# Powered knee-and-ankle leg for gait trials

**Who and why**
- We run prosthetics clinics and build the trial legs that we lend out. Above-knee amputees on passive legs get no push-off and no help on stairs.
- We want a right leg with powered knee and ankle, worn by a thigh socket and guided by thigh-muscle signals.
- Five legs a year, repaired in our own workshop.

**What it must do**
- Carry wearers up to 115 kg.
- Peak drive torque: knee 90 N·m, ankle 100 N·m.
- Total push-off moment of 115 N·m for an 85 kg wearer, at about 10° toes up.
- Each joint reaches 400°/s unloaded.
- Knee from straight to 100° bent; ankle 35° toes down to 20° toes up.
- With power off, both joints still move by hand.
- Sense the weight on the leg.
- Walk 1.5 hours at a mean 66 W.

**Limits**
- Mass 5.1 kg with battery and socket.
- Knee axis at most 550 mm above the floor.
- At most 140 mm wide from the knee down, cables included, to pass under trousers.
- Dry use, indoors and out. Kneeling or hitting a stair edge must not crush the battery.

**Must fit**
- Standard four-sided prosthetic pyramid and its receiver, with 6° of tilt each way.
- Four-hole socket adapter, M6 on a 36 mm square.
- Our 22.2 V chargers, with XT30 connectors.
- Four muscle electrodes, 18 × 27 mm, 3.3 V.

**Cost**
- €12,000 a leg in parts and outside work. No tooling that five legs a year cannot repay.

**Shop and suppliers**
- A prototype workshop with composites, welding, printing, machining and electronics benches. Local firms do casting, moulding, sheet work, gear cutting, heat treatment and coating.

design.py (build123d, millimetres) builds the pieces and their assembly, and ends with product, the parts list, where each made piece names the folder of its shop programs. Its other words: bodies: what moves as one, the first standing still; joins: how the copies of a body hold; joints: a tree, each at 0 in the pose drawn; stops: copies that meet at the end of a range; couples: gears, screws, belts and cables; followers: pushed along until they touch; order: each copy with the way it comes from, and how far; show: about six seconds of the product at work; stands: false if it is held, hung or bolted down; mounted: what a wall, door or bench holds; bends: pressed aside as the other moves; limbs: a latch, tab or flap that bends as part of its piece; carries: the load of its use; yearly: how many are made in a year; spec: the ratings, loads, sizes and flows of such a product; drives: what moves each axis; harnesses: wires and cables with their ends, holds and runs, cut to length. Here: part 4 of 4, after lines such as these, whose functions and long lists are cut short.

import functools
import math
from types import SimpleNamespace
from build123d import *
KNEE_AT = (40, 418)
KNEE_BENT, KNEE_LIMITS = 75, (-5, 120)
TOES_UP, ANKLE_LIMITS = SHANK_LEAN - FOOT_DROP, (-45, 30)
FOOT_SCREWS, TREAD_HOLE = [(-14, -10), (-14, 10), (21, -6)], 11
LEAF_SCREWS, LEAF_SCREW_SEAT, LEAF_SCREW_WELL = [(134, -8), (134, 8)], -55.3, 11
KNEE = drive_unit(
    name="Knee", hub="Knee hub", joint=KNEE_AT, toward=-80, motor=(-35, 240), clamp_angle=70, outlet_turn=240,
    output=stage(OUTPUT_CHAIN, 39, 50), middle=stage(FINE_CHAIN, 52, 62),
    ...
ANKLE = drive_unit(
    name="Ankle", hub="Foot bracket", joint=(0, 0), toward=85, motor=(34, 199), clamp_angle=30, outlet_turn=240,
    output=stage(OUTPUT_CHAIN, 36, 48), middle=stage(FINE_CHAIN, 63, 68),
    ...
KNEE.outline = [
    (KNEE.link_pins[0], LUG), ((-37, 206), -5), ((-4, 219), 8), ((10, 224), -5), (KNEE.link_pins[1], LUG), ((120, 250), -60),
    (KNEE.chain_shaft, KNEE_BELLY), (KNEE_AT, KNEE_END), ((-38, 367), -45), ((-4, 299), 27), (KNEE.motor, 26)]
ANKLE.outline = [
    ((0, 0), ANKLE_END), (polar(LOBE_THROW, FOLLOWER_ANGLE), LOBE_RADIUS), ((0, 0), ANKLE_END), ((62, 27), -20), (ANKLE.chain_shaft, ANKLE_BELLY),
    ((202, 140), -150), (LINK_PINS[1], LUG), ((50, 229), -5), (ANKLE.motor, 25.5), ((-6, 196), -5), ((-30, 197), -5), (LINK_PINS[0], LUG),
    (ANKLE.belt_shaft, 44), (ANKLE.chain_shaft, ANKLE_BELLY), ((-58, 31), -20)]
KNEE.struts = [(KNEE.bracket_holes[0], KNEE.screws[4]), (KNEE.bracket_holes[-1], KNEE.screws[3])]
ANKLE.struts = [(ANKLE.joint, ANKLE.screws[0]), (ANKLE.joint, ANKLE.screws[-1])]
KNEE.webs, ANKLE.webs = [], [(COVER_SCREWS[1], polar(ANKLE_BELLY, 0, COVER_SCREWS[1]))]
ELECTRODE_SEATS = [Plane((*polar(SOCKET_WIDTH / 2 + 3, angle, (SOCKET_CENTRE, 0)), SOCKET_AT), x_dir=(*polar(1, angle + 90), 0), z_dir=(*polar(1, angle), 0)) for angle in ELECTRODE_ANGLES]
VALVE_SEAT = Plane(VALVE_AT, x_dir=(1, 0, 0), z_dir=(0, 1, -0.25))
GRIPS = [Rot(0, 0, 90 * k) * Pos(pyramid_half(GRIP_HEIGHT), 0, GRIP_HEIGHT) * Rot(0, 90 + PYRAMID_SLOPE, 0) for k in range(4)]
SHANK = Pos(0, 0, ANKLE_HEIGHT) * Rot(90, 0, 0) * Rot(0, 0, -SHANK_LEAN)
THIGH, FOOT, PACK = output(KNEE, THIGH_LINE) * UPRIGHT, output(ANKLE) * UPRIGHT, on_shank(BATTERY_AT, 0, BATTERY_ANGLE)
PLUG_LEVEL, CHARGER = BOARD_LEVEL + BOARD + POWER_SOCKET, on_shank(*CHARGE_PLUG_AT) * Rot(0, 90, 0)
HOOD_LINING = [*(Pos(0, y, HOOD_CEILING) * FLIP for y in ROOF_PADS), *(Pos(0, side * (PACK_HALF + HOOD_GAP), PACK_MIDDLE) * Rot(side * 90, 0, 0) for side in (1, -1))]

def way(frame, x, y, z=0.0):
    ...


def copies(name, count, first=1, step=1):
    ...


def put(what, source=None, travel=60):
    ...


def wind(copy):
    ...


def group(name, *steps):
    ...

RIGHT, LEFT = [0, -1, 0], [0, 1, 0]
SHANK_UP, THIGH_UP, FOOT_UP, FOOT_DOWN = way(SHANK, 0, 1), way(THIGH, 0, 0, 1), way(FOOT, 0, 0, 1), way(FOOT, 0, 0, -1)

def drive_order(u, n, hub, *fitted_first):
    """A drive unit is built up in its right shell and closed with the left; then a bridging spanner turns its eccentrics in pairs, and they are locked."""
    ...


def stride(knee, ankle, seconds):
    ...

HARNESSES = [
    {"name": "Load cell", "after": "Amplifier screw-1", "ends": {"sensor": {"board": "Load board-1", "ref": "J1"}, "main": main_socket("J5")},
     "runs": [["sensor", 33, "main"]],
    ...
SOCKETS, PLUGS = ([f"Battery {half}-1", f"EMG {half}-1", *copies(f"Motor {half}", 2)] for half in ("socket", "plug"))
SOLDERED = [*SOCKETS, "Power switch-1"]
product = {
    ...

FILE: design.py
    "order": [
        # On the wearer, a key reaches the inner alignment screw through both knee shells and a window of the sprocket
        group("knee output", put("Knee hub-1"), put("Pyramid receiver-1", THIGH_UP),
              *(put(copy, way(THIGH * grip, 0, 0, 1)) for copy, grip in zip(copies("Alignment screw", 4), GRIPS))),
        *drive_order(KNEE, 1, "@knee output"), *drive_order(ANKLE, 2, "Foot bracket-1", put(["Follower stud-1", "Follower roller-1"], RIGHT)),
        group("foot plate", put("Foot plate-1"), put("Leaf spring-1", FOOT_UP), put(copies("Leaf screw", len(LEAF_SCREWS)), FOOT_DOWN), put("Foot shell-1", FOOT_UP), put("Sole-1", FOOT_DOWN)),
        group("main board", put("Main board-1"), put(SOLDERED, RIGHT), put("Brake resistor-1", LEFT)),
        group("load ring", put("Load ring-1"), put("Load magnet-1", RIGHT)), group("load board", put("Load board-1"), put("Hall sensor-1", LEFT)),
        group("cover", put("Cover-1"), put(["Eyelet-1", "Green light pipe-1", "Red light pipe-1", "Yellow light pipe-1"], RIGHT)),
        group("battery hood", put("Battery hood-1"), put(copies("Battery pad", len(HOOD_LINING)), LEFT)),
        put("@ankle unit"), put(["Link-1", "Link-2"], SHANK_UP), put("@load ring", SHANK_UP), put(["Link pin-3", "Link pin-4", "Ring pin-2"], RIGHT),
        put("@knee unit", way(SHANK, -0.14, 1)), put(["Link pin-1", "Link pin-2", "Ring pin-1"], RIGHT),
        put("@foot plate", FOOT_DOWN), put(copies("Foot screw", len(FOOT_SCREWS)), FOOT_DOWN), put("Tread-1", FOOT_DOWN),  # toes down, the leaf is slack
        put(["Motor cap-1", *copies("Load board spacer", 2)], RIGHT), put("@load board", RIGHT), put(copies("Load board screw", 2), RIGHT),
        put("Heat bar-1", RIGHT), put(copies("Heat bar screw", 2), RIGHT), put(["Thermal pad-1", *copies("Board spacer", 3)], RIGHT),
        put("@main board", RIGHT), put([*copies("Board screw", 3), *copies("Amplifier screw", 2), "Resistor screw-1"], RIGHT),
        put("@cover", RIGHT), put(copies("Cover screw", 4), RIGHT),
        put("Battery tray-1", RIGHT), put(["Battery-1", "Battery protection-1"], RIGHT), put("@battery hood", RIGHT), put(copies("Tray screw", 4), RIGHT), wind("Battery strap-1"),
        put("Fuse holder-1", RIGHT), put([*PLUGS, "Charging plug-1"], RIGHT), put("Charging cap-1", way(CHARGER, 0, 0, 1)), put("Cable clip-1", RIGHT),
        put("Socket-1", THIGH_UP), put("Socket plate-1", THIGH_UP, 220), put(copies("Socket screw", 4), THIGH_UP, 220), put("Socket seal-1", THIGH_UP, 220),
        put("Suction valve-1", way(THIGH * VALVE_SEAT.location, 0, 0, 1)),
        *(put(copy, way(THIGH * seat.location, 0, 0, 1)) for copy, seat in zip(copies("Electrode", 4), ELECTRODE_SEATS)),
        wind("Cable strap-1"),
    ],
    "harnesses": HARNESSES,
    "show": [stride(3, 0, 1.1), stride(15, -8, 0.5), stride(5, 12, 0.9), stride(40, -22, 0.6), stride(65, 0, 0.6), stride(95, 8, 0.7), stride(12, -25, 1), stride(KNEE_BENT, TOES_UP, 1.1)],
    "carries": [{"on": ["Foot plate-1"], "newtons": 1130, "way": way(SHANK, *KNEE_AT)}],  # a 115 kg wearer
    "stands": False,
    "mounted": ["Socket-1"],  # worn on the thigh
    "spec": {"grams": 5100, "volts": 22.2, "watts": 66, "run_hours": 1.5,
             "loads": [{"joint": "knee", "newton_metres": 90}, {"joint": "ankle", "newton_metres": 100}]},
}
